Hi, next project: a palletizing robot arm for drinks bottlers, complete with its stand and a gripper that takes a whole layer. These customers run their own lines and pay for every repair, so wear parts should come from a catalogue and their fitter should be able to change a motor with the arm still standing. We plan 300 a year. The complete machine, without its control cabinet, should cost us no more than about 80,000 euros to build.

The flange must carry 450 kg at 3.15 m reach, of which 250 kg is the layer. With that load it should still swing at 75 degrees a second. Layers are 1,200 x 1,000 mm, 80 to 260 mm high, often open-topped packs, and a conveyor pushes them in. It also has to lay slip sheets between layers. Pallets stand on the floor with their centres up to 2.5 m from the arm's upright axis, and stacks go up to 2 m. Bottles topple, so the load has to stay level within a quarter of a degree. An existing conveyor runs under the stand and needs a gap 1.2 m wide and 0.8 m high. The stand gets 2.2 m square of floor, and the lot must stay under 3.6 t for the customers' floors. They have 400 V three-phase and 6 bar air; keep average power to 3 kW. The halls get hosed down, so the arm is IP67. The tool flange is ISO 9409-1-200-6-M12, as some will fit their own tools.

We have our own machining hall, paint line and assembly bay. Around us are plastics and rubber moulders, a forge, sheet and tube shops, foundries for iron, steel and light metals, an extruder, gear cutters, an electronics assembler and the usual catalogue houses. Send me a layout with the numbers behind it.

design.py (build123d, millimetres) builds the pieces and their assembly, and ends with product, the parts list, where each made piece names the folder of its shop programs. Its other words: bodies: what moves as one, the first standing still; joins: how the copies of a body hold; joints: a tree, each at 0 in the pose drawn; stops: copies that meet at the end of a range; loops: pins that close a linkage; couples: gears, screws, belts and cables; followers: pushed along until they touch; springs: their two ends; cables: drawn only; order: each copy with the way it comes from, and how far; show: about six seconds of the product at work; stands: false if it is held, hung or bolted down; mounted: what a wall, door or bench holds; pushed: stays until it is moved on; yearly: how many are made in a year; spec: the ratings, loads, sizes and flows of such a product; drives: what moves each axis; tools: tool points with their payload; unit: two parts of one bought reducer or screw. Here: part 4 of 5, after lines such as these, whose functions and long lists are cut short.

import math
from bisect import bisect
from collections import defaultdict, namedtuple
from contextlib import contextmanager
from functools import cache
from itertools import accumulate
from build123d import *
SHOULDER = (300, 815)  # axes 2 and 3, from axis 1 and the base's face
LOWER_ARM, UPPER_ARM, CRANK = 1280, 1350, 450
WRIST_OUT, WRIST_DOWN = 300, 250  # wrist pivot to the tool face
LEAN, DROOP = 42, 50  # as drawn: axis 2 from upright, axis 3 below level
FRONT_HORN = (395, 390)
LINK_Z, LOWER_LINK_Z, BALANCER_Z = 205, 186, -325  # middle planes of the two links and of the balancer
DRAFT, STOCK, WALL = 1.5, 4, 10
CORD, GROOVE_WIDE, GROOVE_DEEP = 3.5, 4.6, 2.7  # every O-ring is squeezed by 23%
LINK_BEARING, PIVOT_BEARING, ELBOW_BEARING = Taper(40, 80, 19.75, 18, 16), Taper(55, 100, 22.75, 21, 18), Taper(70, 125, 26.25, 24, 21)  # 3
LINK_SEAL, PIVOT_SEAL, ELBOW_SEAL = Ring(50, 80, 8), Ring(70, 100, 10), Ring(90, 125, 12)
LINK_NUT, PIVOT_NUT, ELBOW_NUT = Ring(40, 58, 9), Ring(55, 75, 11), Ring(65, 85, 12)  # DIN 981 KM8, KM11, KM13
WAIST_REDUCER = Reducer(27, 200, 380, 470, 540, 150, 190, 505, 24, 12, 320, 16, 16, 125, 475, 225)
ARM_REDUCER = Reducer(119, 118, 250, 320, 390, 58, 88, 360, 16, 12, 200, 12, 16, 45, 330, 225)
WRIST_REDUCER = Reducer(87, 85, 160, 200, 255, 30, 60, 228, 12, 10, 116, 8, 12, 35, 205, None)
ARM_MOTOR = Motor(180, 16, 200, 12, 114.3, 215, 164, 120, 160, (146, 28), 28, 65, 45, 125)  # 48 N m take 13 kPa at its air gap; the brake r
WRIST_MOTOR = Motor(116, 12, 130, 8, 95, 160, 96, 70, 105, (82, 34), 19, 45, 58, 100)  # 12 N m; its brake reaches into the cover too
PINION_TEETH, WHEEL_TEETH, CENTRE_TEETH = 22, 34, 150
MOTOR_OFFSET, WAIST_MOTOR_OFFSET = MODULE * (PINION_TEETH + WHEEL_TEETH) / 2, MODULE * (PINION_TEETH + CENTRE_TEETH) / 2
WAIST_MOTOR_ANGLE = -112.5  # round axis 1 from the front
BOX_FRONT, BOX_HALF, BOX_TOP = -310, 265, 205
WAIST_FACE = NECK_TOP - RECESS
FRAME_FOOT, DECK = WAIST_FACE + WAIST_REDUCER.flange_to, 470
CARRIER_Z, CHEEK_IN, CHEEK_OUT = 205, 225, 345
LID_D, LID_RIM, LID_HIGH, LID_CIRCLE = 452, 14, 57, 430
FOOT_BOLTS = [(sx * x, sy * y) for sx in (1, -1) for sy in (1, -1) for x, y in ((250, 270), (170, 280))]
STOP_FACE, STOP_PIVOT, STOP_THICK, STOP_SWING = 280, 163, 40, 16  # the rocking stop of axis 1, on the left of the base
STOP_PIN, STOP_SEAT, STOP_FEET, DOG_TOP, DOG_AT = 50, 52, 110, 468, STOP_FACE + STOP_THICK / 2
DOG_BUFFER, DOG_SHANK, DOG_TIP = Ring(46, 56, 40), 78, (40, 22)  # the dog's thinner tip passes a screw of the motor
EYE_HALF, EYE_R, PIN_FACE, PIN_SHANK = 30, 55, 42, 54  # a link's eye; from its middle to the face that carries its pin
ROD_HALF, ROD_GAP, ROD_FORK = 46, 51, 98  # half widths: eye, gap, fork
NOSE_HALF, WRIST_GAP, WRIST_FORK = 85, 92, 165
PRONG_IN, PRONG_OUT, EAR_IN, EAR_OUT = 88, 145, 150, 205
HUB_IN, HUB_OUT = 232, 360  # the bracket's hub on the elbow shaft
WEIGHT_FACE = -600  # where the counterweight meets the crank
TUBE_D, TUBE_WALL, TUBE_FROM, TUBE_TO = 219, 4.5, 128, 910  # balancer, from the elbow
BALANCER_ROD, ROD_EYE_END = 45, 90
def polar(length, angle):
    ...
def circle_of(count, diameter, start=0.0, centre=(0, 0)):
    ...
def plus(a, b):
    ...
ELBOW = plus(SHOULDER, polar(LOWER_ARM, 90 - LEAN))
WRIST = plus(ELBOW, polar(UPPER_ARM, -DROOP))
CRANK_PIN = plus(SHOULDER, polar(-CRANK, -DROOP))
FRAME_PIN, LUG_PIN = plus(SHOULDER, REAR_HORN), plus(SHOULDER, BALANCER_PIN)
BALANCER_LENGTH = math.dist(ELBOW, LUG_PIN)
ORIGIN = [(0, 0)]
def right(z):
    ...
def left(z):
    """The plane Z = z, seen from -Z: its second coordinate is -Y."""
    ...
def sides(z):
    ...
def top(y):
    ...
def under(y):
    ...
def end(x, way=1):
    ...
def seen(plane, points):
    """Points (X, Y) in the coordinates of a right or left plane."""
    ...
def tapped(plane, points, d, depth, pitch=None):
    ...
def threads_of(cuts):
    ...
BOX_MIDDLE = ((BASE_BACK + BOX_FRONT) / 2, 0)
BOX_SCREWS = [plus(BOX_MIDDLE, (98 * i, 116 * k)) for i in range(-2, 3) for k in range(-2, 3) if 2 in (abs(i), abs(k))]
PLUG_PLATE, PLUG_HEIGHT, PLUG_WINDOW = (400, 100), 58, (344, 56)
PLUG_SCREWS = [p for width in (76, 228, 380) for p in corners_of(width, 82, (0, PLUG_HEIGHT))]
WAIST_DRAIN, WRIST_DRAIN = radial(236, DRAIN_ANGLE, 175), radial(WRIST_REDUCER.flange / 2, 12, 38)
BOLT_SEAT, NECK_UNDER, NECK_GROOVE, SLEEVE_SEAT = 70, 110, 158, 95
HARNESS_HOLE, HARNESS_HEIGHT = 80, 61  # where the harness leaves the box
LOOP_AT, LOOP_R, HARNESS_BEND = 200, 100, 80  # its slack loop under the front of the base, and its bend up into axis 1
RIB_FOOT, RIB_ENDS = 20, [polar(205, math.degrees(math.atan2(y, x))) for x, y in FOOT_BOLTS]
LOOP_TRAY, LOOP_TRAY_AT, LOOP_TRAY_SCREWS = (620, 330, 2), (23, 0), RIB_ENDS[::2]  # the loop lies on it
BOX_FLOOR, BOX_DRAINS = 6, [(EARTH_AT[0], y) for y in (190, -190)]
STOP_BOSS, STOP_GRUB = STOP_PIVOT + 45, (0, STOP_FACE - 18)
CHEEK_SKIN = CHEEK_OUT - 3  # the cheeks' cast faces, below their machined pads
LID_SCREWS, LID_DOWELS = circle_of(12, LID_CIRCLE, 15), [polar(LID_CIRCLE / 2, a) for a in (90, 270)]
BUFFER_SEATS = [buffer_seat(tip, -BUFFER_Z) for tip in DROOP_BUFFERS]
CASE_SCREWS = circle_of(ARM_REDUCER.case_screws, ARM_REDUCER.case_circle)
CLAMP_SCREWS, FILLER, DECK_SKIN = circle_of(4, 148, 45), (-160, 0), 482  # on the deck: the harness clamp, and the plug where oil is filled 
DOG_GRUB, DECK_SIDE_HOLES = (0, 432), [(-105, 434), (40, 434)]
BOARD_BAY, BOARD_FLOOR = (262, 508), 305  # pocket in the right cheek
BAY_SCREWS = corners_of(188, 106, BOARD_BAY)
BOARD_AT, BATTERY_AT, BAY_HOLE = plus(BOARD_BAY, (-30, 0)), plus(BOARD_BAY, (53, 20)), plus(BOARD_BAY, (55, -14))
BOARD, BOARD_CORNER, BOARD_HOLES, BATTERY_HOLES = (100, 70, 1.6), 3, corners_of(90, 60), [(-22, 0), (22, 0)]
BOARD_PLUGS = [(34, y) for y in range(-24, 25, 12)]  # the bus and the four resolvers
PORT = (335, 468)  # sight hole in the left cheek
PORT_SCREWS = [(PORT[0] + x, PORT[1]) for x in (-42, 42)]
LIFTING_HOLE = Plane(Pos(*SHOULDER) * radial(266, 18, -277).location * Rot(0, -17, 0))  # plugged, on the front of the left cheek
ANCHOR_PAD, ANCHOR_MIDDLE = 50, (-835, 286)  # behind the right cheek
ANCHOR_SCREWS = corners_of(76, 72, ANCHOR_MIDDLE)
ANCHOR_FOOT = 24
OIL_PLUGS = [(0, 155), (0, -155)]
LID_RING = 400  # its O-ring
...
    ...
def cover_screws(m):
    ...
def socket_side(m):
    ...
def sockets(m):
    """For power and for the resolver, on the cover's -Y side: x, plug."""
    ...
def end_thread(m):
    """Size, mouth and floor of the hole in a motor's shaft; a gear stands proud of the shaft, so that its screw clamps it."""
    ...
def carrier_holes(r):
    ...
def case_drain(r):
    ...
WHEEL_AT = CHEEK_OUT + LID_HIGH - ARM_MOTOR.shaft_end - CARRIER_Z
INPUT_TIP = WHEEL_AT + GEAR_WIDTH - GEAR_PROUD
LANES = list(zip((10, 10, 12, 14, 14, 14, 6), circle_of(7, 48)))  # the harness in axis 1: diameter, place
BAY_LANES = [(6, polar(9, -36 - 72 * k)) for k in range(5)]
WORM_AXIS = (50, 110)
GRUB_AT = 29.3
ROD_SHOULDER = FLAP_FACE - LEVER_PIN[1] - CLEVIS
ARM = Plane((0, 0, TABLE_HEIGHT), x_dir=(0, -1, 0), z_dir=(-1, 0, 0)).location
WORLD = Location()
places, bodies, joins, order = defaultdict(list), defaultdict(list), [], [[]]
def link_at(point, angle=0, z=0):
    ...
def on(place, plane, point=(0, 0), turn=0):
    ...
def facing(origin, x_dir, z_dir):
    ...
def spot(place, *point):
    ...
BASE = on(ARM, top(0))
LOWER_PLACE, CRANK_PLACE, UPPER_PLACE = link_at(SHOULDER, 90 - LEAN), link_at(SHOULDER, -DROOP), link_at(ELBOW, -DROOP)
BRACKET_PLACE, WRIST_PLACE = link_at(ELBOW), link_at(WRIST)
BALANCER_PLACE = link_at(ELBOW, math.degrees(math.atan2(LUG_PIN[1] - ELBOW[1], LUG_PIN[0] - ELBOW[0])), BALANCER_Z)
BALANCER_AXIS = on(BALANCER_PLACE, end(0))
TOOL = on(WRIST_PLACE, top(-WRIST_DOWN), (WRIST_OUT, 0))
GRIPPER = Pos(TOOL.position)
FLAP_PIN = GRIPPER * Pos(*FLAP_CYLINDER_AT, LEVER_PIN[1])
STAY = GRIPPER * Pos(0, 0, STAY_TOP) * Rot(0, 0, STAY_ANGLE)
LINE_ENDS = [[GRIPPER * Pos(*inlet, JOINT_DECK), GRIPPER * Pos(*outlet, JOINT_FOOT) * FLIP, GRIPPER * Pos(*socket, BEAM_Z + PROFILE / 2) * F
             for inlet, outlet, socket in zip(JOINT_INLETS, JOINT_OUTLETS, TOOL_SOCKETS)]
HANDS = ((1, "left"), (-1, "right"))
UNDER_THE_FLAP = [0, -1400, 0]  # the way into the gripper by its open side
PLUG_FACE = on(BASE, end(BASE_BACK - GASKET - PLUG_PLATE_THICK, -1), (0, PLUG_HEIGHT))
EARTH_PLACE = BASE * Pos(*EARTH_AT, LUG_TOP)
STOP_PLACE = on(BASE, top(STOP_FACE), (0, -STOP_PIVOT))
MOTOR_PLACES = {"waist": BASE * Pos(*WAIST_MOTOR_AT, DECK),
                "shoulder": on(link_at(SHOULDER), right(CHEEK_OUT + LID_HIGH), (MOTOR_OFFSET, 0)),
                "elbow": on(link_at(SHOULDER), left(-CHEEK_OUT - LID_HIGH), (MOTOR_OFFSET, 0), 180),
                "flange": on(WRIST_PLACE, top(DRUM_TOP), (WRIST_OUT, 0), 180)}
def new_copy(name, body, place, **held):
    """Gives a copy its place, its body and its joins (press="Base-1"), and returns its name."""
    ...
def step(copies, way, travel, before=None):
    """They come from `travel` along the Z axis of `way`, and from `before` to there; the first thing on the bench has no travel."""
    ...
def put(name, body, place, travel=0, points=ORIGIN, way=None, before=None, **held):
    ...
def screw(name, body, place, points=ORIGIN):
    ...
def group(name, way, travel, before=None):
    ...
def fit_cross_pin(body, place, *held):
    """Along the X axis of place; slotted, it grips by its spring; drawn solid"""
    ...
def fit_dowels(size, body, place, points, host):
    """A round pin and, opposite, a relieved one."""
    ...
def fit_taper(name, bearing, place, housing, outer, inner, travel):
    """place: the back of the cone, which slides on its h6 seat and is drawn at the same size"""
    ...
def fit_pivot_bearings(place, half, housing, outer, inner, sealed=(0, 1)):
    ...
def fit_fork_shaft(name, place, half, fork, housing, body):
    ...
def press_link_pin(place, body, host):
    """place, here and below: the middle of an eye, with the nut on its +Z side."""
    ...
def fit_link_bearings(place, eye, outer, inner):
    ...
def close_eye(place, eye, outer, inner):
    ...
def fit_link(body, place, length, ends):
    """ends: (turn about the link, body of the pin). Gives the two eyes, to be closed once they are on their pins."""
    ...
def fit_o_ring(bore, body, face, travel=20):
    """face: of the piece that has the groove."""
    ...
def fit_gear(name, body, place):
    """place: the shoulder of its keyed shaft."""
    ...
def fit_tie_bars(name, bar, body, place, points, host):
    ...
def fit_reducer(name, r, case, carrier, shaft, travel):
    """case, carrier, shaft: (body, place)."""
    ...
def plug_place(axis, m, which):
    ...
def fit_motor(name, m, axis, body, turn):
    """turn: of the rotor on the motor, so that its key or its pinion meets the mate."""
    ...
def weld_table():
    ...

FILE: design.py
def build_waist():
    face, lid = BASE * Pos(0, 0, WAIST_FACE), BASE * Pos(*BOX_MIDDLE, BOX_TOP + FOAM)
    with group("foot", BASE, 40):
        frame = put("Frame", "frame", ARM)
        press_link_pin(link_at(LUG_PIN, 0, BALANCER_Z) * FLIP, "frame", frame)
        dog = put("Stop dog", "frame", on(ARM, under(DOG_TOP), (0, DOG_AT)), 75)
        put("Dog buffer", "frame", on(ARM, under(DOG_TOP - DOG_SHANK), (0, DOG_AT)), 50, press=dog)
        put("Set screw M10x16", "frame", on(ARM, right(DOG_AT + STOP_DOG.outside[1][0] / 2 + 16), DOG_GRUB), 25)
        put("Elbow seal", "frame", BASE * Pos(0, 0, DECK - ELBOW_SEAL.width), 30, press=frame)
        fit_reducer("Waist reducer", WAIST_REDUCER, ("frame", face), ("stand", face), ("waist input", face * Rot(0, 0, WAIST_MOTOR_ANGLE)), -130)
        screw("Cap screw M12x60", "frame", face * Pos(0, 0, WAIST_REDUCER.flange_from) * FLIP, circle_of(WAIST_REDUCER.case_screws, WAIST_REDUCER.case_circle))
        with group("base", BASE, -300):
            put("Cable sleeve", "stand", BASE * Pos(0, 0, SLEEVE_FOOT), 40, press=put("Base", "stand", BASE))
            put("Taper plug M10x1", "stand", on(BASE, left(BOX_FLOOR)), 25, BOX_DRAINS)
            put("Taper plug M20x1.5", "stand", on(BASE, WAIST_DRAIN.offset(-3)), 20)
            put("Waist stop", "stop", STOP_PLACE * Pos(0, 0, STOP_THICK) * FLIP, -60)
            put("Stop spring", "stand", STOP_PLACE * Pos(0, 0, STOP_THICK), 10)
            put("Stop shaft", "stand", STOP_PLACE * Pos(0, 0, -STOP_SEAT), 100)
            put("Set screw M10x16", "stand", BASE * Pos(*STOP_GRUB, STOP_PIVOT + STOP_SHAFT.outside[0][0] / 2 + 16), 30)
        screw("Cap screw M16x110", "stand", on(BASE, left(NECK_UNDER)), circle_of(WAIST_REDUCER.bolts, WAIST_REDUCER.circle))
        put("Harness tray", "stand", on(BASE, left(RIB_FOOT), LOOP_TRAY_AT), 40)
        screw("Button screw M6x12", "stand", on(BASE, left(RIB_FOOT - LOOP_TRAY[2])), LOOP_TRAY_SCREWS)
    for side in (1, -1):
        bolts = [(x, y) for x, y in FOOT_BOLTS if side * y > 0]
        put("Washer M24", "stand", BASE * Pos(0, 0, BOLT_SEAT), 60, bolts, before=[700 * side, 0, 0])
        put("Hexagon bolt M24x110", "stand", BASE * Pos(0, 0, BOLT_SEAT + 4), 160, bolts, before=[700 * side, 0, 0])
    put("Harness clamp", "frame", BASE * Pos(0, 0, DECK), 30)
    screw("Cap screw M6x16", "frame", BASE * Pos(0, 0, DECK + 6), CLAMP_SCREWS)
    put("Harness grommet", "frame", BASE * Pos(0, 0, DECK + CLAMP_HIGH - GROMMET), 25, press="Harness clamp-1")
    put("Taper plug M20x1.5", "frame", BASE * Pos(*FILLER, DECK_SKIN - 1), 15)
    fit_motor("Arm motor", ARM_MOTOR, "waist", "frame", WAIST_MOTOR_ANGLE + 180 / PINION_TEETH)

    put("Harness grommet", "stand", BASE * facing((BOX_FRONT + 2 - GROMMET, 0, HARNESS_HEIGHT), (0, 0, -1), (1, 0, 0)), -30, press="Base-1")
    put("Earth terminal", "stand", EARTH_PLACE, 30)
    screw("Button screw M6x12", "stand", EARTH_PLACE * Pos(0, 0, 1.5))
    put("Plug gasket", "stand", PLUG_FACE * Pos(0, 0, -GASKET - PLUG_PLATE_THICK), 20)
    with group("plugs", PLUG_FACE, 30):
        put("Plug plate", "stand", PLUG_FACE * Pos(0, 0, -PLUG_PLATE_THICK))
        put("Harness socket", "stand", PLUG_FACE, 30, PLUGS)
        screw("Sealing screw M4x10", "stand", PLUG_FACE * Pos(0, 0, 5), [plus(p, h) for p in PLUGS for h in PLUG_HOLES])
        put("Air inlet", "stand", PLUG_FACE, 30, [AIR_INLET])
        put("Thin nut M16x1.5", "stand", PLUG_FACE * Pos(*AIR_INLET, -PLUG_PLATE_THICK) * FLIP, 25)
    screw("Cap screw M6x16", "stand", PLUG_FACE, local(PLUG_SCREWS, (0, PLUG_HEIGHT)))
    put("Box gasket", "stand", lid * Pos(0, 0, -FOAM), 20)
    put("Gasket stop", "stand", BASE * Pos(0, 0, BOX_TOP), 10, BOX_SCREWS)
    with group("box lid", BASE, 50):
        put("Box lid", "stand", lid)
        put("Brake release button", "stand", lid * Pos(0, 0, COVER), 35, BUTTONS)
        put("Button nut", "stand", lid * FLIP, 30, BUTTONS)
        put("Button guard", "stand", lid * Pos(0, 0, COVER), 20, [GUARD_AT])
        screw("Sealing screw M4x10", "stand", lid * Pos(*GUARD_AT) * FLIP, GUARD_SCREWS)
        put("Spacer", "stand", lid * FLIP, 10, BOARD_HOLES)
        screw("Sealing screw M3x8", "stand", lid * Pos(0, 0, COVER), BOARD_HOLES)
        put("Brake board", "stand", on(lid, left(-STANDOFF)), 25)
        screw("Cap screw M3x6", "stand", on(lid, left(-STANDOFF - BOARD[2])), BOARD_HOLES)
    screw("Button screw M6x16", "stand", BASE * Pos(0, 0, BOX_TOP + FOAM + COVER), BOX_SCREWS)

    board = on(ARM, right(BOARD_FLOOR + STANDOFF), BOARD_AT)
    put("Bay grommet", "frame", on(ARM, right(BOARD_FLOOR - GROMMET), BAY_HOLE), 60, press=frame)
    put("Standoff", "frame", board * Pos(0, 0, -STANDOFF), 50, BOARD_HOLES)
    put("Measurement board", "frame", board, 40)
    screw("Cap screw M3x6", "frame", board * Pos(0, 0, BOARD[2]), BOARD_HOLES)
    put("Backup battery", "frame", on(ARM, right(BOARD_FLOOR), BATTERY_AT), 50)
    screw("Cap screw M3x8", "frame", on(ARM, right(BOARD_FLOOR + 2), BATTERY_AT), BATTERY_HOLES)
    put("Bay gasket", "frame", on(ARM, right(CHEEK_OUT), BOARD_BAY), 20)
    put("Gasket stop", "frame", on(ARM, right(CHEEK_OUT)), 10, BAY_SCREWS)
    put("Bay cover", "frame", on(ARM, right(CHEEK_OUT + FOAM), BOARD_BAY), 20)
    screw("Cap screw M6x20", "frame", on(ARM, right(CHEEK_OUT + FOAM + BAY_COVER_THICK)), BAY_SCREWS)
    put("Taper plug M20x1.5", "frame", on(ARM, LIFTING_HOLE.offset(-3)), 20)
    put("Port cover", "frame", on(ARM, left(-CHEEK_SKIN)), 20, seen(left(0), [PORT]))
    screw("Button screw M6x12", "frame", on(ARM, left(-CHEEK_SKIN - COVER)), seen(left(0), PORT_SCREWS))


def build_shoulder():
    hub, rod_place, r = link_at(SHOULDER), link_at(CRANK_PIN, 90 - LEAN), ARM_REDUCER
    for seat in BUFFER_SEATS:
        put("Buffer", "frame", on(ARM, seat), 25)
    with group("lower arm", on(link_at(SHOULDER, 74), end(0)), 520):
        arm, bearing = put("Lower arm", "lower arm", LOWER_PLACE), LOWER_PLACE * Pos(0, 0, 1 - PRONG_OUT)
        step([new_copy("Crank bearing outer ring", "lower arm", bearing, press=arm),
              new_copy("Crank bearing inner ring", "crank", bearing, press="Crank journal-1")], bearing, -35)  # the k6 seat is drawn at its nominal size
        fit_tie_bars("Lower tie bar", LOWER_TIE_BAR, "lower arm", LOWER_PLACE, LOWER_TIES, arm)
        for seat in ARM_BUFFER_SEATS:
            put("Buffer", "lower arm", on(LOWER_PLACE, seat), 25)
        for plane in sides(PRONG_IN + 3 + PIVOT_SEAL.width):
            put("Pivot seal", "lower arm", on(UPPER_PLACE, plane) * FLIP, -60, press=arm)
        for plane in sides(ELBOW_BACK):
            fit_taper("Elbow bearing", ELBOW_BEARING, on(UPPER_PLACE, plane), arm, "lower arm", "upper arm", 45)
            put("Elbow seal", "lower arm", on(UPPER_PLACE, plane.offset(1)), 20, press=arm)
        with group("crank", ARM, -40):
            crank = put("Crank", "crank", CRANK_PLACE)
            put("Crank journal", "crank", CRANK_PLACE * Pos(0, 0, -EAR_IN - 6 - JOURNAL_DEEP), 55, press=crank)
            put("Counterweight", "crank", CRANK_PLACE, 60, way=on(CRANK_PLACE, end(0, -1)))
            screw("Cap screw M16x100", "crank", on(CRANK_PLACE, end(WEIGHT_FACE - WEIGHT_GRIP, -1)), WEIGHT_SCREWS)
            with group("parallel rod", on(rod_place, end(0)), 170):
                rod = put("Parallel rod", "parallel rod", rod_place)
                for x, inner in ((0, "crank"), (LOWER_ARM, "upper arm")):
                    fit_pivot_bearings(rod_place * Pos(x, 0), ROD_HALF, rod, "parallel rod", inner)
            fit_fork_shaft("Rod", CRANK_PLACE * Pos(-CRANK, 0), ROD_HALF, ROD_FORK, crank, "crank")
    for axis, body, link, plane in zip(("shoulder", "elbow"), ("lower arm", "crank"), (LOWER_PLACE, CRANK_PLACE), sides(CARRIER_Z)):
        case, lid = on(hub, plane), on(hub, plane.offset(CHEEK_OUT - CARRIER_Z))
        fit_reducer("Arm reducer", r, ("frame", case), (body, on(link, plane)), (f"{axis} input", case), 150)
        screw("Cap screw M12x50", "frame", case * Pos(0, 0, r.flange_to), CASE_SCREWS)
        screw("Cap screw M16x120", body, on(link, plane.offset(r.length - 17)), carrier_holes(r))
        fit_gear("Input wheel", f"{axis} input", on(hub, plane.offset(WHEEL_AT)))
        fit_dowels("8x24", "frame", lid * Pos(0, 0, -11), LID_DOWELS, "Frame-1")
        with group(f"{axis} lid", lid, 40):
            put("Gearbox lid", "frame", lid)
            fit_o_ring(LID_RING, "frame", lid * FLIP)
        screw("Cap screw M8x30", "frame", lid * Pos(0, 0, LID_RIM), LID_SCREWS)
        put("Oil plug", "frame", lid * Pos(0, 0, LID_HIGH), 20, OIL_PLUGS)
        fit_motor("Arm motor", ARM_MOTOR, axis, "frame", 180 / PINION_TEETH)


def build_elbow():
    with group("upper arm", on(link_at(ELBOW, 90 - LEAN), end(0)), 220):
        fit_pivot_bearings(WRIST_PLACE, NOSE_HALF, arm := put("Upper arm", "upper arm", UPPER_PLACE), "upper arm", "wrist")
        fit_tie_bars("Upper tie bar", UPPER_TIE_BAR, "upper arm", UPPER_PLACE, UPPER_TIES, arm)
    put("Elbow shaft", "upper arm", UPPER_PLACE * Pos(0, 0, -ELBOW_END), -ELBOW_END - EAR_OUT - 10, press=arm)
    put("Elbow sleeve", "upper arm", UPPER_PLACE * Pos(0, 0, ELBOW_BACK), 240)
    put("Elbow nut", "upper arm", UPPER_PLACE * Pos(0, 0, ELBOW_NUT_SEAT), 160)
    put("Bracket spacer", "upper arm", UPPER_PLACE * Pos(0, 0, ELBOW_STEP), 145)
    fit_fork_shaft("Rod", UPPER_PLACE * Pos(-CRANK, 0), ROD_HALF, ROD_FORK, arm, "upper arm")


def build_wrist():
    face, r = on(WRIST_PLACE, top(WRIST_FACE), (WRIST_OUT, 0)), WRIST_REDUCER
    with group("wrist", on(UPPER_PLACE, end(0)), 170):
        housing = put("Wrist housing", "wrist", WRIST_PLACE)
        press_link_pin(link_at(plus(WRIST, FRONT_HORN), 0, LINK_Z), "wrist", housing)
        put("Taper plug M10x1", "wrist", on(WRIST_PLACE, top(DRUM_TOP + STOCK)), 12, DRUM_PLUGS)
        fit_tie_bars("Wrist tie bar", WRIST_TIE_BAR, "wrist", WRIST_PLACE, WRIST_TIES, housing)
        fit_reducer("Wrist reducer", r, ("wrist", face), ("tool", face), ("flange rotor", face), -50)
        put("Taper plug M10x1", "wrist", on(face, WRIST_DRAIN.offset(-1)), 12)
        screw("Cap screw M10x50", "wrist", STAY * FLIP, circle_of(r.case_screws, r.case_circle, 45)[:-2])
        put("Torque arm", "wrist", STAY, -40)
        screw("Cap screw M10x50", "wrist", on(STAY, left(-STAY_THICK)), STAY_SCREWS)
        fit_motor("Wrist motor", WRIST_MOTOR, "flange", "wrist", 180)
        put("Cap screw M6x20", "flange rotor", on(MOTOR_PLACES["flange"], left(-WRIST_MOTOR.shaft_end - 8)), 90)
        put("End cap", "tool", face, -15, press="Wrist reducer carrier-1")
        flange = put("Tool flange", "tool", TOOL, -20)
        screw("Cap screw M12x30", "tool", on(TOOL, left(21)), CARRIER_SCREWS)
        put("Diamond pin 12x28", "tool", on(TOOL, left(13)), 20, TOOL_PIN, press=flange)
    fit_fork_shaft("Wrist", WRIST_PLACE, NOSE_HALF, WRIST_FORK, housing, "wrist")


def close_hub(plane, housing, body):
    put("Pivot nut", "upper arm", on(UPPER_PLACE, plane.offset(-PIVOT_NUT.width)), 20)
    put("Elbow cap", body, on(UPPER_PLACE, plane.offset(-CAP_SEAT)), 15, press=housing)


def build_linkage():
    """Bracket, links and anchor are joined on the bench, and slide as one onto the elbow's shaft and the wrist's pin."""
    with group("linkage", ARM, 140):
        fit_pivot_bearings(BRACKET_PLACE * Pos(0, 0, HUB_MIDDLE), HUB_HALF, bracket := put("Elbow bracket", "bracket", BRACKET_PLACE), "bracket", "upper arm", [1])
        for horn, z in BRACKET_PINS:
            press_link_pin(link_at(plus(ELBOW, horn), 0, z - PIN_FACE) * FLIP, "bracket", bracket)
        with group("upper link", ARM, -85):
            front, wrist = fit_link("upper link", link_at(plus(ELBOW, FRONT_HORN), -DROOP, LINK_Z), UPPER_ARM, [(180, "bracket"), (0, "wrist")])
        with group("lower link", ARM, -85):
            foot, rear = fit_link("lower link", link_at(FRAME_PIN, 90 - LEAN, LOWER_LINK_Z), LOWER_ARM, [(180, "frame"), (180, "bracket")])
        with group("anchor", ARM, 85):
            press_link_pin(foot[0], "frame", put("Link anchor", "frame", ARM))
        for eye in (front, rear, foot):
            close_eye(*eye)
    screw("Cap screw M16x50", "frame", on(ARM, end(ANCHOR_PAD - ANCHOR_FOOT, -1)), ANCHOR_SCREWS)
    close_hub(right(HUB_OUT), bracket, "bracket")
    close_eye(*wrist)


def build_balancer():
    at, eye_place = lambda z: BALANCER_AXIS * Pos(0, 0, z), BALANCER_PLACE * Pos(BALANCER_LENGTH, 0) * Rot(0, 0, 180)
    with group("balancer", ARM, -85):
        head = put("Balancer head", "balancer", BALANCER_PLACE)
        put("Balancer tube", "balancer", at(TUBE_FROM) * Rot(0, 0, TUBE_WINDOW_TURN), 20, weld=head)
        fit_pivot_bearings(BALANCER_PLACE, HEAD_HALF, head, "balancer", "upper arm", [0])
        with group("spring pack", BALANCER_AXIS, 780):  # a press holds the spring short until the end's screws are in, and a jack draws the rod out to its pin
            put("Guide ring", "balancer rod", at(ROD_TOP - 16.5), 30, press=put("Spring plate", "balancer rod", at(ROD_TOP - 30)))
            put("Balancer rod", "balancer rod", at(ROD_TOP), 20)
            screw("Cap screw M20x55", "balancer rod", at(ROD_TOP - 30) * FLIP)
            put("Balancer spring", "balancer", at(SPRING_FROM), 720)
            with group("balancer end", BALANCER_AXIS, 100):
                plate = put("Balancer end", "balancer", at(END_PLATE_AT))
                put("Rod bush", "balancer", at(END_PLATE_AT), -45, press=plate)
                put("Rod wiper", "balancer", at(END_PLATE_AT + END_PLATE_THICK - ROD_WIPER.width), 15, press=plate)
                put("Membrane vent", "balancer", at(END_PLATE_AT + END_PLATE_THICK), 15, [VENT_AT])
                order[-1].append({"put": [new_copy(f"O-ring {END_RING}x{CORD}", "balancer", at(END_PLATE_AT + END_RING_AT))], "in_place": "opened"})
        for plane in RADIAL:
            screw("Button screw M10x20", "balancer", on(at(END_PLATE_AT + END_SCREW_AT), plane.offset(TUBE_D / 2)))
        put("Stud M20x60", "balancer rod", at(BALANCER_LENGTH - ROD_EYE_END + 30), 35)
        eye = put("Balancer eye", "balancer rod", eye_place, 35, way=BALANCER_AXIS)
        foot = fit_link_bearings(eye_place * FLIP, eye, "balancer rod", "frame")
    close_eye(*foot)
    close_hub(left(-HUB_OUT), head, "balancer")


def cheek_of(side, x, point=(0, 0)):
    """A place on the gripper at |x| that looks outward; point: (y, z)."""
    return GRIPPER * facing((side * x, *point), (0, 1, 0), (side, 0, 0))


def on_cup_shaft(side, y):
    """X outward and Y up."""
    return GRIPPER * facing((side * CUP_PIVOT[0], y, CUP_PIVOT[1]), (side, 0, 0), (0, -side, 0))


def cup_arm_place(side, y):
    return on_cup_shaft(side, y) * Pos(0, 0, -CUP_ARM_THICK / 2)


def weld_flap():
    at = lambda x, angle=-FLAP_OPEN: cheek_of(1, x, FLAP_SHAFT_AT) * Rot(0, 0, angle)
    shaft = put("Flap shaft", "flap", at(-FLAP_SHAFT.length / 2))
    for side in (1, -1):
        put("Flap journal", "flap", cheek_of(side, FLAP_SHAFT.length / 2 - 12, FLAP_SHAFT_AT), 20, weld=shaft)
    put("Flap lever", "flap", at(FLAP_CYLINDER_AT[0] - LEVER_THICK / 2, -LEVER_DIP), -650, weld=shaft)
    arms = [put("Flap arm", "flap", at(x - FLAP_ARM_THICK / 2), math.copysign(790, x) - x, weld=shaft) for x in sorted(FLAP_ARMS, key=abs)]
    put("Flap blade", "flap", at(0) * facing((BLADE_FACE - BLADE[2], BLADE[1] / 2 - FLAP_DROP, 0), (0, 0, -1), (1, 0, 0)), 20, weld=arms)


def fit_cups(side, body):
    outside, face = PLATE_X + PLATE_THICK, cheek_of(side, 0)
    back = GRIPPER * facing((side * outside, HANGER_Y + side * HANGER_THICK / 2, 0), (side, 0, 0), (0, -side, 0))
    swivel = GRIPPER * facing((side * CUP_PIVOT[0], SWIVEL_FACE, CUP_PIVOT[1]), (1, 0, 0), (0, -1, 0))
    with group(body, face, 30):
        spindle = new_copy("Swivel shaft", body, swivel)
        step([new_copy("Swivel", "tool", swivel), spindle], swivel, 0)
        put("Cup bracket", "tool", GRIPPER * facing((side * outside, (sum(CUP_BOLTS) + side * CUP_BRACKET.length) / 2, CUP_SHELF), (side, 0, 0), (0, -side, 0)), 20, way=WORLD)
        screw("Cap screw M6x16", "tool", GRIPPER * Pos(side * CUP_PIVOT[0], sum(CUP_BOLTS) / 2, CUP_SHELF + CUP_BRACKET.section["wall"]), SWIVEL_SCREWS)
        shaft = put("Cup shaft", body, swivel * Pos(0, 0, SWIVEL_FACE - CUP_SHAFT_FROM) * FLIP, -35)
        fit_cross_pin(body, on_cup_shaft(side, CUP_PINS[2]), shaft, spindle)
        for y in reversed(CUPS):
            if y < HANGER_Y:
                with group(f"{body} hanger", swivel, 150):
                    put("Cup bush", "tool", back * Pos(CUP_OUT, CUP_PIVOT[1], HANGER_THICK), 20, press=put("Cup hanger", "tool", back))
            fit_cross_pin(body, on_cup_shaft(side, y), shaft, put("Cup arm", body, cup_arm_place(side, y), y - CUP_SHAFT_FROM + 15, way=swivel))
            put("Suction cup", body, on(cup_arm_place(side, y), CUP_SEAT), 15)
    screw("Button screw M8x16", "tool", cheek_of(side, outside + CUP_BRACKET.section["wall"], (0, RAIL_Z)), [(y, 0) for y in CUP_BOLTS])
    screw("Button screw M8x30", "tool", cheek_of(side, outside + HANGER_BACK), [(HANGER_Y, side * z) for z in HANGER_SCREWS])


def fit_floor():
    """One tube turns both pinions, so that the floor is drawn square."""
    outside, behind = PLATE_X + PLATE_THICK, on(GRIPPER, top(0))
    with group("floor drive", behind, 100):
        tube = put("Drive tube", "floor pinion", cheek_of(1, -DRIVE_TUBE.length / 2, DRIVE_AT))
        pinions = [put("Rack pinion", "floor pinion", cheek_of(side, DRIVE_PIN_X, DRIVE_AT), 45) for side in (1, -1)]
    motor, bearing = (cheek_of(side, outside, DRIVE_AT) for side in (1, -1))
    shafts = [new_copy("Gearmotor shaft", "floor pinion", motor)]
    step([new_copy("Gearmotor", "tool", motor), *shafts], motor, 70)
    put("Button screw M10x30", "tool", on(motor, left(-PLATE_THICK)), 150, FLAP_UNIT_HOLES)
    shafts.append(put("Drive stub", "floor pinion", cheek_of(-1, STUB_X, DRIVE_AT), 70))
    fit_flange_unit("floor pinion", bearing * Rot(0, 0, 180))
    put("Button screw M10x40", "tool", on(bearing, left(-PLATE_THICK)), 150, FLAP_UNIT_HOLES)
    put("Lock nut M10", "tool", bearing * Pos(0, 0, 14), 25, FLAP_UNIT_HOLES)
    for side, pinion, shaft in zip((1, -1), pinions, shafts):
        fit_cross_pin("floor pinion", cheek_of(side, DRIVE_PIN_X, DRIVE_AT), pinion, tube, shaft)
        inside = lambda z: cheek_of(side, FLOOR_HALF - RUNNER_WALL, (0, z)) * FLIP
        with group(f"{'left' if side > 0 else 'right'} runner", cheek_of(side, 0), -20, [0, 0, -200]):
            put("Floor runner", "floor", GRIPPER * facing((side * FLOOR_HALF, side * FLOOR_LENGTH / 2, RUNNER_TOP), (-side, 0, 0), (0, -side, 0)))
            put("Rack", "floor", GRIPPER * facing((side * FLOOR_HALF + RACK_WIDE * (side > 0), 0, RACK_Z), (0, 0, 1), (-1, 0, 0)), -20 * side)
            screw("Cap screw M5x16", "floor", inside(RACK_Z + RACK_SCREWS[0][0]), [(y, 0) for _, y in RACK_SCREWS])
        screw("Cap screw M5x12", "floor", inside(RAIL_Z), [plus((y, 0), p) for y in CARRIAGES for p in CARRIAGE_HOLES])
    with group("floor", WORLD, -290):
        sheet = put("Floor sheet", "floor", GRIPPER * Pos(0, 0, FLOOR_Z - FLOOR_THICK))
        put("Floor rib", "floor", cheek_of(1, -FLOOR_RIB.length / 2, (0, FLOOR_Z - FLOOR_THICK - RIB_SIDE / 2)), -20, [(y, 0) for y in RIBS], WORLD, weld=sheet)
    screw("Flange screw M6x16", "floor", on(GRIPPER, left(FLOOR_Z - FLOOR_THICK)), FLOOR_BOLTS)
    for in_front, drop, way_in in ((True, 12, UNDER_THE_FLAP), (False, 100, [0, 200, 0])):
        put("Lock nut M6", "floor", GRIPPER * Pos(0, 0, RUNNER_TOP), drop, [(x, y) for x, y in FLOOR_BOLTS if (y < STRIPPER_FACE) == in_front], before=way_in)


def fit_flange_unit(body, place):
    step([new_copy("Flange bearing housing", "tool", place), new_copy("Flange bearing inner ring", body, place)], place, 40)
    screw("Set screw M6x6", body, on(place * Pos(0, 0, GRUB_AT), end(-16, -1)))
    put("Washer M10", "tool", place * Pos(0, 0, 12), 25, FLAP_UNIT_HOLES)

def build_gripper():
    level, outside = lambda z: GRIPPER * Pos(0, 0, z), PLATE_X + PLATE_THICK
    deck, below, flipped = BEAM_Z + PROFILE / 2, on(GRIPPER, left(BEAM_Z - PROFILE / 2)), lambda points: seen(left(0), points)
    spacer = put("Tool spacer", "tool", TOOL * Pos(0, 0, -SPACER_HIGH), -70)
    screw("Cap screw M12x30", "tool", on(TOOL, left(-SPACER_RIM)), TOOL_BOLTS)
    put("Diamond pin 10x24", "tool", on(GRIPPER, left(11 - SPACER_HIGH)), 20, JOINT_DOWELS[:1], press=spacer)
    with group("gripper", WORLD, -40):
        put("Cross beam", "tool", cheek_of(1, -PLATE_X), 0, CROSS_BEAMS)
        put("Crush sleeve", "tool", level(deck - PROFILE), -PROFILE, ADAPTER_BOLTS + CONTROL_BOLTS + FLAP_PLATE_BOLTS)
        fit_dowels("10x24", "tool", level(JOINT_FOOT - 11), JOINT_DOWELS, put("Adapter plate", "tool", level(JOINT_FOOT - ADAPTER[2]), -20))
        step([new_copy("Rotary joint rotor", "tool", GRIPPER), new_copy("Rotary joint housing", "wrist", GRIPPER)], WORLD, 110)
        put("Control box", "tool", level(deck), 30, [CONTROL_BOX_AT])
        for face, bolts in ((level(deck), ADAPTER_BOLTS), (below, flipped(CONTROL_BOLTS))):
            put("Washer M10", "tool", face, 25, bolts)
            screw("Cap screw M10x100", "tool", face * Pos(0, 0, 2), bolts)
        with group("stripper", WORLD, -20):
            put("Stripper beam", "tool", cheek_of(1, -PLATE_X, STRIPPER_AT))
            put("Stripper board", "tool", on(GRIPPER, under(STRIPPER_FACE + COVER), (0, STRIPPER_MIDDLE)), 20)
            screw("Button screw M6x12", "tool", on(GRIPPER, under(STRIPPER_FACE)), [(x, STRIPPER_AT[1]) for x in STRIPPER_SCREWS])
        with group("flap", on(GRIPPER, under(0)), 60):
            weld_flap()
        for side, hand in HANDS:
            inward, clamp = lambda x, point: cheek_of(side, x, point) * FLIP, f"{hand} clamp"
            with group(f"{clamp} plate", cheek_of(side, 0), 130):
                plate = put("Side plate", "tool", cheek_of(1, min(side * PLATE_X, side * outside)))
                rail = inward(PLATE_X, (0, RAIL_Z))
                put("Profile rail", "tool", rail, 20)
                screw("Cap screw M5x16", "tool", rail * Pos(0, 0, 9), [(y, 0) for y in RAIL_HOLES])
                put("Carriage", "floor", rail, 260, [(y, 0) for y in CARRIAGES], on(GRIPPER, under(0)))
                put("Dowel 12x28", "tool", cheek_of(1, min(side * outside, side * (outside - 28))), 30 * side, RAIL_STOPS, press=plate)
                stud = inward(PLATE_X, ROLLER_AT)
                step([new_copy("Roller stud", "tool", stud), new_copy("Rack roller", f"{hand} roller", stud * Pos(0, 0, 16))], stud, 30)
                put("Lock nut M10", "tool", cheek_of(side, outside, ROLLER_AT), 20)
                cylinder = inward(PLATE_X - CLAMP_CYLINDER, (0, CLAMP_Z))
                step([new_copy("Clamp cylinder", "tool", cylinder), new_copy("Clamp piston", clamp, cylinder)], cylinder, 20)
                face, guides = cheek_of(side, outside, (0, CLAMP_Z)), [(y, 0) for y in CLAMP_GUIDES]
                screw("Cap screw M6x25", "tool", face, CYLINDER_HOLES)
                put("Guide bush", "tool", face, 80, guides)
                screw("Cap screw M5x16", "tool", face * Pos(0, 0, 8), [plus(g, p) for g in guides for p in GUIDE_HOLES])
                put("Guide rod", clamp, cheek_of(side, CLAMP_X, (0, CLAMP_Z)), 130, guides)
                put("Clamp board", clamp, cheek_of(1, min(side * CLAMP_X, side * (CLAMP_X - CLAMP_BOARD[2])), CLAMP_BOARD_AT), -20 * side)
                screw("Button screw M8x20", clamp, inward(CLAMP_X - CLAMP_BOARD[2], (0, CLAMP_Z)), guides + ORIGIN)
            fit_flange_unit("flap", cheek_of(side, outside, FLAP_SHAFT_AT))
            screw("Button screw M10x25", "tool", cheek_of(side, outside + 14, FLAP_SHAFT_AT), FLAP_UNIT_HOLES)
            put("Beam pad", "tool", cheek_of(side, outside, (0, BEAM_Z)), 20)
            screw("Button screw M8x16", "tool", cheek_of(side, outside + COVER, (0, BEAM_Z)), PAD_SCREWS)
            for k, at in enumerate(CROSS_BEAMS):
                screw("Button screw M8x30", "tool", cheek_of(side, outside + COVER * (k < 2), at), PROFILE_PORTS)
            screw("Button screw M8x30", "tool", cheek_of(side, outside, STRIPPER_AT), STRIPPER_PORTS)
            put("Hose clip", "tool", cheek_of(side, outside, HOSE_CLIP_AT), 20)
            screw("Button screw M8x16", "tool", cheek_of(side, outside + 6, HOSE_CLIP_AT), [HOSE_CLIP_SCREW])
            screw("Button screw M8x16", "tool", cheek_of(side, outside, WINDOW_LUG))
            fit_cups(side, f"{hand} cups")
        put("Filter regulator", "tool", cheek_of(1, outside, REGULATOR_AT), 20)
        screw("Cap screw M6x25", "tool", cheek_of(1, PLATE_X, REGULATOR_AT) * FLIP, REGULATOR_SCREWS)
        fit_floor()
        cylinder = GRIPPER * Pos(*FLAP_CYLINDER_AT, FLAP_FACE) * FLIP
        with group("flap drive", WORLD, 290):
            put("Cylinder plate", "tool", level(deck), 0, [FLAP_PLATE_AT])
            step([new_copy("Flap cylinder", "flap cylinder", cylinder), new_copy("Flap piston", "flap piston", cylinder)], WORLD, 245)
            for at, travel in zip(TRUNNION_BLOCKS, (40, -40)):
                put("Trunnion block", "tool", level(deck + FLAP_PLATE), travel, [at], cheek_of(1, 0))
                screw("Cap screw M10x40", "tool", level(deck + FLAP_PLATE + TRUNNION_GRIP) * Pos(*at), TRUNNION_SCREWS)
            put("Clevis", "flap piston", FLAP_PIN, -32)
        screw("Cap screw M10x110", "tool", level(deck + FLAP_PLATE), FLAP_PLATE_BOLTS)
        put("Washer M10", "tool", below, 25, flipped(FLAP_PLATE_BOLTS))
        put("Lock nut M10", "tool", below * Pos(0, 0, 2), 25, flipped(FLAP_PLATE_BOLTS))
        pin = put("Clevis pin", "flap piston", on(FLAP_PIN, end(-CLEVIS_PIN)), -45)
        put("Clevis clip", "flap piston", on(FLAP_PIN, end(CLEVIS_PIN + 0.45)), -20, way=on(GRIPPER, top(0)), snap=pin)
    put("Washer M10", "tool", below * Pos(0, 0, ADAPTER[2]), 25, JOINT_BOLTS)
    put("Cap screw M10x160", "tool", below * Pos(0, 0, ADAPTER[2] + 2), 380, JOINT_BOLTS, before=UNDER_THE_FLAP)
    screw("Button screw M8x16", "wrist", on(GRIPPER, STAY_SEAT.offset(STAY_THICK)))
    for body, socket in zip(("wrist", "tool", "tool"), LINE_ENDS[0]):
        put("Plug M23", body, socket * Pos(0, 0, SOCKET_OUT - PLUG_GRIP), **({"travel": 330, "before": UNDER_THE_FLAP} if body == "tool" else {"travel": 20}))


for stage in (weld_table, build_waist, build_shoulder, build_elbow, build_wrist, build_linkage, build_balancer, build_gripper):
    stage()


# ================================================================ Harness
def run(body, place, *points, shift=(0, 0, 0)):
    return [(body, Vector(spot(place, *(Vector(p) + shift)))) for p in points]


def cable(d, *runs, finish="black rubber"):
    stops = [stop for part in runs for stop in part]
    legs = [(b - a) / (b - a).length ** 2 for (_, a), (_, b) in zip(stops, stops[1:])]  # the line follows the arc through each stop and its neighbours
    ways = [(a + b).normalized() for a, b in zip(legs[:1] + legs, legs + legs[-1:])]
    return {"d": d, "finish": finish, "through": [[body, list(point), [round(c, 4) for c in way]] for (body, point), way in zip(stops, ways)]}


def slack_loop(x, y):
    """One line's way round the loop, in which the bundle lies with a long lay, and up into the sleeve."""
    way = round(math.degrees(math.asin(LOOP_R / LOOP_AT)))
    middle = [((-250, 0), 0), ((-170, -18), -22), ((-90, -58), -26), ((-10, -90), -14), ((90, -LOOP_R), 0),
              *((plus((LOOP_AT, 0), polar(LOOP_R, a - 90)), a) for a in range(0, 181 + way, 30)), (polar(HARNESS_BEND + 45, way), 180 + way)]
    off, bearing = math.hypot(x, y), math.degrees(math.atan2(y, x))
    along, points = [0, *accumulate(math.dist(a, b) for (a, _), (b, _) in zip(middle, middle[1:]))], []
    for (at, course), gone in zip(middle, along):
        up, aside = polar(off, 180 - bearing + (way - 180) * gone / along[-1])
        points.append((*plus(at, polar(aside, course + 90)), HARNESS_HEIGHT + up))
    bend = [polar(HARNESS_BEND - up, a) for a in (270, 240, 210, 180)]
    return points + [(*plus(polar(HARNESS_BEND + u, way), polar(aside, way - 90)), HARNESS_HEIGHT + HARNESS_BEND + v) for u, v in bend]


def up_the_waist(lane, plug):
    """From the back of a socket, round the loop and up the sleeve: 1.4 m lie free between the two grommets, which is 130 degrees a metre."""
    _, (x, y) = LANES[lane]
    return [*run("stand", PLUG_FACE, (*plug, -23), (*plug, -70), (*plug, -120)),
            *run("stand", BASE, *((u, y, HARNESS_HEIGHT - x) for u in (-420, -350, -295)), *slack_loop(x, y), (x, y, 200), (x, y, 240)),
            *run("frame", BASE, (x, y, DECK), (x, y, DECK + CLAMP_HIGH - 3), (x, y, DECK + CLAMP_HIGH))]


def into_plug(axis, m, which):
    length = sockets(m)[which][1].length
    return run("wrist" if m is WRIST_MOTOR else "frame", plug_place(axis, m, which), (0, 0, length + 40), (0, 0, length))


def motor_leads(axis, m):
    """Inside the cover: from the power socket to the terminals on the brake's back, and from the other to the resolver."""
    z, wall = m.length + m.cover / 2 + 6, m.circle / 2 - m.screw - 13
    return [cable(d, run("wrist" if m is WRIST_MOTOR else "frame", MOTOR_PLACES[axis], (x, -math.sqrt(wall ** 2 - x ** 2), z), terminal))
            for (x, _), d, terminal in zip(sockets(m), (6, 3), ((-34, -14, brake_back(m) + 2), (20, -20, brake_back(m) + RESOLVER_HIGH - 3)))]


def from_board(lane):
    """From one of the measurement board's five plugs through the hole in the bay's floor."""
    (x, y), (u, v) = plus(BOARD_AT, BOARD_PLUGS[lane]), plus(BAY_HOLE, BAY_LANES[lane][1])
    return run("frame", ARM, (x, y, 330), (x + 16, 0.58 * y + 0.42 * v, 333), (u - 9, 0.12 * y + 0.88 * v, 327), (u, v, 311), (u, v, BOARD_FLOOR), (u, v, 280), (u, v + 4, 215))


def shoulder_loop(side, which):
    """Round the back of a cheek, and up into a motor's plug."""
    drop, x = 16 * ((side > 0) == which), SHOULDER[0] + MOTOR_OFFSET + side * sockets(ARM_MOTOR)[which][0]
    return run("frame", ARM, *((u - drop, y - drop * (z > 400), side * z) for u, y, z in ((44, 502, 235), (62, 500, 330), (120, 515, 400), (235, 535, 510), (x - 30 + drop, 556, 618))))


def up_the_arms(lane, d):
    """Under the lower arm's foot, through both arms with a slack bow inside each for its joint's range, and out in a third in front of the wrist pivot; the ties at the four bars are left off"""
    shift, off = (0, 0, 15 * lane - 22), (TIE_BAR + d) / 2 + 0.2
    (foot, head), (nose,) = ([(x, y - off, 0) for x, y in ties] for ties in (LOWER_TIES, UPPER_TIES))
    return [*run("frame", ARM, (380, 525, 0), (465, 535, 0), (498, 580, 0), shift=shift),
            *run("lower arm", LOWER_PLACE, (-25, -255, 0), (-25, -185, 0), (-10, -95, 0), (60, -45, 0), (160, -55, 0), (260, -90, 0), foot, (800, -58, 0), head, (1170, -38, 0), shift=shift),
            *run("upper arm", UPPER_PLACE, (105, 20, 0), (108, 130, 0), (180, 222, 0), (310, 232, 0), (480, 157, 0), (800, 110, 0), (1040, 56, 0), nose, (1180, 66, 0), (1205, 150, 0), (1280, 215, 0), shift=shift),
            *run("wrist", WRIST_PLACE, (140, 100, 0), (*plus(WRIST_TIES[0], (off, 0)), 0), (100, -120, 0), shift=shift)]


def wrist_loop(out):
    """Close round the housing's left arm, inside the circle that the gripper's control box sweeps."""
    return run("wrist", WRIST_PLACE, (106 - out, -164, -48), (130 - out, -181, -112), (160 - 1.3 * out, -162, -172), (200 - 1.3 * out, -95, -192), (262 - 2 * out, 0, -238), (300 - 2.5 * out, 62, -242))


def tool_lines(lane):
    """The end of the arm's cable (lane 0) or hose at the rotary joint, and the short lead from there to the control box."""
    (inlet, outlet, socket), mouth = LINE_ENDS[lane], SOCKET_OUT + (M23_PLUG.length - PLUG_GRIP) * (1 - lane)
    x, y = TOOL_SOCKETS[lane]
    return (run("wrist", inlet, (-4, 8, 115), (0, 0, 88), (0, 0, mouth)),
            [*run("tool", outlet, (0, 0, mouth), (0, 0, 88)), *run("tool", GRIPPER, (-14, y, -260), (-60, y, -284), (-170, y, -275), (x + 60, y, -230), (x + 12, y, -185)),
             *run("tool", socket, (0, 0, 88), (0, 0, mouth))])


def gripper_lines():
    box, wall, back = GRIPPER * Pos(*CONTROL_BOX_AT, 0), CONTROL_BOX[0] / 2, CONTROL_BOX[1] / 2
    air = lambda *runs: cable(8, *runs, finish="blue plastic")
    motor = cheek_of(1, PLATE_X + PLATE_THICK + WORM_AXIS[1], plus(DRIVE_AT, (WORM_AXIS[0], 0)))
    lines = [cable(9, run("tool", box, (0, back, 0), (0, back + 50, 0)), run("tool", GRIPPER, (-300, 520, -45), (0, 590, -52), (650, 590, -42), (790, 600, -42)),
                   run("tool", motor, (-8, 420, 80), (0, 300, 80), (0, 255, 80)))]
    for side, hand in HANDS:  # a sleeve of hoses runs down each side plate
        x, start, cups = side * (PLATE_X + PLATE_THICK + HOSE_OUT), CONTROL_BOX_AT[0] + side * wall, f"{hand} cups"
        fixed = lambda *points: run("tool", GRIPPER, *((side * u, y, z) for u, y, z in points))
        lines += [cable(22, run("tool", GRIPPER, (start, 200, -10 + 30 * (side > 0)), (start + 50 * side, 200, -10 + 30 * (side > 0)), *[(-120, 285, -5), (200, 300, -25)] * (side > 0),
                                (620 * side, 200, -8), (710 * side, 200, -6), (x + 4 * side, 198, -38), (x + 14 * side, 195, -110), *((x, *plus(HOSE_CLIP_AT, (0, up))) for up in (40, 0, -40)), (x, 175, -450), (x, 185, -610))),
                  *(air(fixed((756, 180, -610), (756, 165, -648 - k), (742, 130, -664 - k), (725 - k / 5, 100 - k, -656 - k), (723 - k / 5, 84 - k, -620), (u + k, 62, CLAMP_Z - 8), (u, 27, CLAMP_Z)))
                    for u, k in ((712, 0), (652, 10))),
                  *(air(fixed((760, 190, -610), (790, 235 + k, -670), (870, 320 + k, -725), (898, 345 + k, -765), (872, 345 + k, -790), (856, 345 + k, -790))) for k in (0, 30))]
        for k, y in enumerate(CUPS):  # a slack bow, then along the shaft and an arm
            along = [(side * (CUP_PIVOT[0] + 32), v, CUP_PIVOT[1]) for v in ((20, HANGER_Y, y + 60), (y - 55,))[k]]
            lines.append(air(fixed((758, 182, -610), (800, 140 - 30 * k, -665), (850, 100 - 20 * k, -735)), run(cups, GRIPPER, *along),
                             run(cups, on(cup_arm_place(side, y), CUP_SEAT), (180, 0, 14), (40, 0, 9), (11, 0, 9))))
    y, z = REGULATOR_AT
    lines += [air(run("tool", GRIPPER, (762, 190, z + k), (765, 260, z + k), (765, y - 25, z + k))) for k in (14, 0)]  # it sets the clamps' pressure
    x, y = FLAP_CYLINDER_AT
    for valve, bow, port in ((-35, -510, FLAP_FACE + 15), (-15, -480, FLAP_FACE + FLAP_CYLINDER - 15)):  # in slack bows, so that the cylinder can rock
        lines.append(air(run("tool", box, (-70, -back, valve), (-70, -back - 40, valve)), run("tool", GRIPPER, (bow, -530, valve + 15), (bow + 70, -590, valve + 10), (-330, -530, (valve + port) / 4)),
                         run("flap cylinder", GRIPPER, (x - 95, y, port), (x - FLAP_BARREL / 2, y, port))))
    return lines


def harness():
    power, signal = PLUGS
    on_deck = lambda *points: run("frame", ARM, *points)
    lid = BASE * Pos(*BOX_MIDDLE, BOX_TOP + FOAM)
    cables = [
        cable(14, up_the_waist(4, plus(power, (27, 0))), on_deck((-12, 552, 40), (25, 570, 110), (38, 575, 230), (10, 575, 380), (-55, 600, 470), (-100, 670, 470)), into_plug("waist", ARM_MOTOR, 0)),
        cable(14, up_the_waist(5, plus(power, (9, 0))), on_deck((8, 550, 50), (45, 546, 125)), shoulder_loop(1, 0), into_plug("shoulder", ARM_MOTOR, 0)),
        cable(14, up_the_waist(3, plus(power, (-9, 0))), on_deck((-12, 552, -40), (14, 543, -125)), shoulder_loop(-1, 0), into_plug("elbow", ARM_MOTOR, 0)),
        cable(12, up_the_waist(2, plus(power, (-27, 0))), on_deck((20, 565, -23), (110, 572, -22)), up_the_arms(0, 12), wrist_loop(0), into_plug("flange", WRIST_MOTOR, 0)),
        cable(6, up_the_waist(6, plus(signal, (20, 0))), on_deck((42, 530, 30), (150, 505, 90), (290, 495, 150)), from_board(0)[::-1]),
        cable(6, from_board(1), on_deck((270, 505, 175), (150, 520, 170), (70, 565, 200), (45, 605, 320), (10, 630, 420), (-45, 680, 425)), into_plug("waist", ARM_MOTOR, 1)),
        cable(6, from_board(2), on_deck((270, 495, 190), (100, 492, 185)), shoulder_loop(1, 1), into_plug("shoulder", ARM_MOTOR, 1)),
        cable(6, from_board(3), on_deck((280, 500, 40), (130, 495, -95), (62, 497, -150)), shoulder_loop(-1, 1), into_plug("elbow", ARM_MOTOR, 1)),
        cable(6, from_board(4), on_deck((325, 545, 90), (335, 545, 15)), up_the_arms(1, 6), wrist_loop(12), into_plug("flange", WRIST_MOTOR, 1)),
        cable(6, run("stand", PLUG_FACE, (*plus(power, (0, 12)), -23), (*plus(power, (0, 14)), -70)), run("stand", lid, (-90, 50, -60), (-42, 0, -24))),
        cable(8, run("stand", lid, (40, 0, -23), (34, 0, -65), (-80, 60, -95)), run("stand", PLUG_FACE, (*plus(power, (-16, 14)), -70), (*plus(power, (-16, 12)), -23))),  # back to the brakes' pairs
        *(cable(3, run("stand", lid, (x, y, -24), (x + 12, 0.9 * y, -42), (-35, 0.5 * y, -40), (-20, 0.28 * y, -20))) for x, y in BUTTONS),
        *(cable(1.5, on_deck((BATTERY_AT[0] - 18, BATTERY_AT[1] + 6 * k, 328), (280, 534 + 4 * k, 336), (246 - k, 536, 324)), finish=f"{colour} plastic") for k, colour in ((1, "red"), (-1, "black")))]
    cables.append(cable(4, run("stand", PLUG_FACE, (*plus(power, (-36, 12)), -23), (*plus(power, (-42, 20)), -45)), run("stand", EARTH_PLACE, (-48, -35, -25), (-36, -4, 2), (-18, 0, 2.5)), finish="green plastic"))  # earth
    for lane, plug, finish in ((1, plus(signal, (-20, 0)), "black rubber"), (0, AIR_INLET, "blue plastic")):
        to_joint, lead = tool_lines(1 - lane)
        cables += [cable(10, up_the_waist(lane, plug), on_deck((48, 544, -14 * lane), (130, 546, 23 - 15 * lane)), up_the_arms(3 - lane, 10), to_joint, finish=finish), cable(10, lead, finish=finish)]
    return cables + gripper_lines() + [lead for axis in MOTOR_PLACES for lead in motor_leads(axis, WRIST_MOTOR if axis == "flange" else ARM_MOTOR)]


# ================================================================ Materials and bought parts
WHITE, GREY = "#f1f0ea paint", "#868b96 paint"
MADE = {
    ("ductile iron", WHITE): ["Base", "Frame", "Link anchor", "Gearbox lid", "Lower arm", "Crank", "Parallel rod", "Upper arm", "Elbow bracket", "Link eye", "Balancer eye", "Wrist housing"],
    ("cast iron", WHITE): ["Counterweight"],
    ("cast steel", WHITE): ["Balancer head"],
    ("alloy steel 42CrMo4", "steel"): ["Link pin", "Crank journal"],
    ("alloy steel 42CrMo4", "blackened steel"): ["Stop shaft", "Stop dog"],
    ("alloy steel 42CrMo4", WHITE): ["Rod shaft", "Wrist shaft", "Elbow shaft"],
    ("steel C45", "steel"): ["Rod sleeve", "Wrist sleeve", "Elbow sleeve", "Bracket spacer", "Cable sleeve", "Spring plate"],
    ("steel C45", "black paint"): ["Balancer end"],
    ("steel C45", "blackened steel"): ["Tool flange", "Drive stub"],
    ("case-hardening steel 16MnCr5", "steel"): ["Motor pinion", "Input wheel"],
    ("hardened shaft steel", "steel"): ["Guide rod"],
    ("hardened shaft steel", "chrome"): ["Balancer rod"],
    ("stainless steel 304", "steel"): ["Lower tie bar", "Upper tie bar", "Wrist tie bar", "Crush sleeve", "Drive tube", "Torque arm"],
    ("spring steel", "black paint"): ["Balancer spring"],
    ("structural steel S355", WHITE): ["Lower link tube", "Upper link tube", "Balancer tube"],
    ("structural steel S355", "#8a7468 paint"): ["Waist stop"],
    ("mild steel S235", WHITE): ["Box lid", "Plug plate", "Bay cover", "Harness tray"],
    ("mild steel S235", "black paint"): ["Port cover"],
    ("mild steel S235", "dark grey paint"): ["Top plate"],
    ("mild steel S235", GREY): ["Foot plate", "Table leg", "Leg cap", "Side beam", "Side rail", "End beam", "End rail", "Bearer", "Flap blade"],
    ("structural steel S355", GREY): ["Cylinder plate", "Flap shaft", "Flap journal", "Flap lever", "Flap arm"],
    ("aluminium 6061-T6", WHITE): ["Link cap", "Elbow cap", "Pivot cap", "Harness clamp", "Button guard"],
    ("aluminium 6061-T6", GREY): ["Side plate", "Adapter plate", "Beam pad"],
    ("aluminium 6061-T6", "aluminium"): ["Tool spacer", "Cup shaft", "Cup arm", "Cup hanger"],
    ("aluminium 6063-T6", "aluminium"): ["Cross beam", "Stripper beam", "Floor rib", "Floor runner", "Cup bracket"],
    ("aluminium 5052-H32", "aluminium"): ["Floor sheet", "Clamp board", "Stripper board"],
    ("rubber NBR", "black rubber"): ["Plug gasket"],
    ("foam", "black rubber"): ["Box gasket", "Bay gasket"],
    ("FR4", "green"): ["Measurement board", "Brake board"]}
UNPAINTED = {"Balancer tube": {"inside": "blackened steel"}}  # the bore stays as drawn, phosphated and greased
STANDARD = {"Cap screw": "ISO4762", "Button screw": "ISO7380", "Hexagon bolt": "ISO4017", "Lock nut": "ISO7040", "Thin nut": "ISO4035", "Washer": "ISO7089", "Set screw": "ISO4026",
            "Stud": "ROD", "Dowel": "ISO2338", "O-ring": "ORING"}  # cap screws are 12.9; screws without a lock nut go in with thread lock


def bought(name, grams, finish="steel", material="steel", threads=()):
    return {"bought": name, "grams": grams, "finish": finish, "material": material, **({"threads": threads} if threads else {})}


def motor_pieces(prefix, name, m, grams):
    parts = (("housing", WHITE, "aluminium", tapped_holes(4, cover_screws(m), m.length, m.length - 12)), ("stator", "copper"),
             ("rotor", "steel", "steel", tapped_holes(end_thread(m)[0], ORIGIN, *end_thread(m)[1:])), ("bearing",),
             ("brake", "blackened steel"), ("resolver", "black plastic"),
             ("cover", WHITE, "aluminium", [{**thread, "male": True} for x, p in sockets(m)
                                            for thread in threads_of([tapped(under(-socket_side(m) - SOCKET_OUT), [(x, m.length + m.cover / 2)], p.thread, SOCKET_OUT - 2, p.pitch)])]))
    return {f"{prefix} motor {part}": bought(name, g, *rest) for (part, *rest), g in zip(parts, grams)}


def reducer_pieces(prefix, name, r, grams):
    parts = (("case", WHITE, "steel", threads_of(case_drain(r))), ("carrier", "steel", "steel", () if r is ARM_REDUCER else tapped_holes(r.bolt, carrier_holes(r), 0, 2 * r.bolt)),
             ("input", "steel", "steel", tapped_holes(10, ORIGIN, INPUT_TIP, INPUT_TIP - 22) if r is ARM_REDUCER else ()), ("disc",), ("main bearing",))
    return {f"{prefix} reducer {part}": bought(name, g, *rest) for (part, *rest), g in zip(parts, grams)}


def pivot_pieces(prefix, bearing, grams, seal, nut, pitch):
    name = f"single-row tapered roller bearing ISO 355, {bearing.bore} x {bearing.outside} x {bearing.width}"
    return {f"{prefix} bearing cup": bought(name, round(0.35 * grams)), f"{prefix} bearing cone": bought(name, round(0.65 * grams)),
            f"{prefix} seal": bought("radial shaft seal {} x {} x {} NBR".format(*seal), seal.bore, "black rubber", "rubber NBR"),
            f"{prefix} nut": bought(f"lock nut DIN 981 KM{nut.bore // 5}, thread lock", round(nut.bore ** 2 / 17), threads=one_thread(False, nut.bore, pitch, 0, nut.width))}


def socket_thread(points, z):
    return [{"male": True, "d": M23_PLUG.thread, "pitch": M23_PLUG.pitch, "from": [*points[0], z], "to": [*points[0], z + SOCKET_OUT]}]


BALL_BEARING, FLANGE_UNIT = "deep groove ball bearing 6214-2RS, 70 x 125 x 24, creep-free", "flange bearing unit UCF204"
GUIDEWAY, ROLLER = f"profile rail guide size 20, {RAIL_LENGTH} long, with two carriages", f"sealed needle track roller {ROLLER_D} x 12 on an eccentric M10 stud"
GEARMOTOR = "three-phase worm gear motor 400 V 0.75 kW, 15:1, 33 N m at 186 rpm, with brake, encoder, flange and cross-drilled shaft"
ROTARY_JOINT = "rotary joint for a robot flange ISO 9409-1-160, endless, with an air passage, slip rings for 400 V 10 A, earth, 24 V and fieldbus, M23 sockets and hose couplings, IP65"
CLAMP_DRIVE = f"compact air cylinder 40 x {CLAMP_STROKE}, 6 bar, with pilot-operated check valves and position sensors"
FLAP_DRIVE = f"air cylinder {FLAP_BORE} x {FLAP_STROKE}, 6 bar, with centre trunnion, position sensors and a spring-set 5 kN end lock for the retracted rod"
SWIVEL = "three-position rotary air actuator, 90 degrees either way, 3.2 N m at 6 bar, with position sensors and cross-drilled shaft"
BOUGHT = {
    **{name: {"bought": f"{STANDARD[kind]} {size}", **({"material": "rubber NBR"} if kind == "O-ring" else {})} for name in places for kind, _, size in [name.rpartition(" ")] if kind in STANDARD},
    **motor_pieces("Arm", "AC servo motor 400 V 7.5 kW, 48 N m and 120 at peak, with resolver and 24 V brake 70 N m", ARM_MOTOR, (4400, 13300, 12600, 250, 2500, 250, 750)),
    **motor_pieces("Wrist", "AC servo motor 400 V 2 kW, 12 N m, with resolver and 24 V brake 12 N m", WRIST_MOTOR, (2000, 2800, 3400, 120, 900, 250, 450)),
    **reducer_pieces("Waist", "hollow cycloidal reducer 27:1, 4900 N m, with main bearings and centre gear", WAIST_REDUCER, (38000, 40000, 11000, 7000, 3500)),
    **reducer_pieces("Arm", "cycloidal reducer 119:1, 7000 N m, with main bearings", ARM_REDUCER, (29000, 23000, 1800, 5500, 2600)),
    **reducer_pieces("Wrist", "cycloidal reducer 87:1, 1000 N m, with main bearings", WRIST_REDUCER, (5800, 5400, 600, 1000, 600)),
    **pivot_pieces("Link", LINK_BEARING, 420, LINK_SEAL, LINK_NUT, 1.5),
    **pivot_pieces("Pivot", PIVOT_BEARING, 700, PIVOT_SEAL, PIVOT_NUT, 2),
    **pivot_pieces("Elbow", ELBOW_BEARING, 1250, ELBOW_SEAL, ELBOW_NUT, 2),
    "Clamp cylinder": bought(CLAMP_DRIVE, 640, "aluminium", "aluminium", tapped_holes(6, CYLINDER_HOLES, 0, -16) + tapped_holes(6, CYLINDER_HOLES, -CLAMP_CYLINDER, 16 - CLAMP_CYLINDER)),
    "Clamp piston": bought(CLAMP_DRIVE, 140, threads=tapped_holes(8, ORIGIN, 7, -9)),
    "Flap cylinder": bought(FLAP_DRIVE, 3400, "aluminium", "aluminium"), "Flap piston": bought(FLAP_DRIVE, 1000, threads=one_thread(True, CLEVIS_PIN, 1.5, ROD_SHOULDER + 28, ROD_SHOULDER)),
    "Crank bearing outer ring": bought(BALL_BEARING, 700), "Crank bearing inner ring": bought(BALL_BEARING, 380),
    "Flange bearing housing": bought(FLANGE_UNIT, 520, "cast iron", "cast iron"), "Flange bearing inner ring": bought(FLANGE_UNIT, 90, threads=threads_of([tapped(end(-15, -1), [(0, GRUB_AT)], 6, 5)])),
    "Profile rail": bought(GUIDEWAY, 2780), "Carriage": bought(GUIDEWAY, 300, threads=tapped_holes(5, CARRIAGE_HOLES, RAIL_HIGH, RAIL_HIGH - 8)),
    "Gearmotor": bought(GEARMOTOR, 11500, "aluminium", "aluminium", tapped_holes(10, FLAP_UNIT_HOLES, 0, 18)), "Gearmotor shaft": bought(GEARMOTOR, 490),
    "Rack": bought(f"gear rack module 2, {RACK_WIDE} x {RACK_SIDE} x {FLOOR_LENGTH}", 2800, threads=tapped_holes(5, RACK_SCREWS, 0, RACK_WIDE)),
    "Rack pinion": bought(f"spur gear module 2, {RACK_TEETH} teeth, bore 25, with cross-drilled hub", 380),
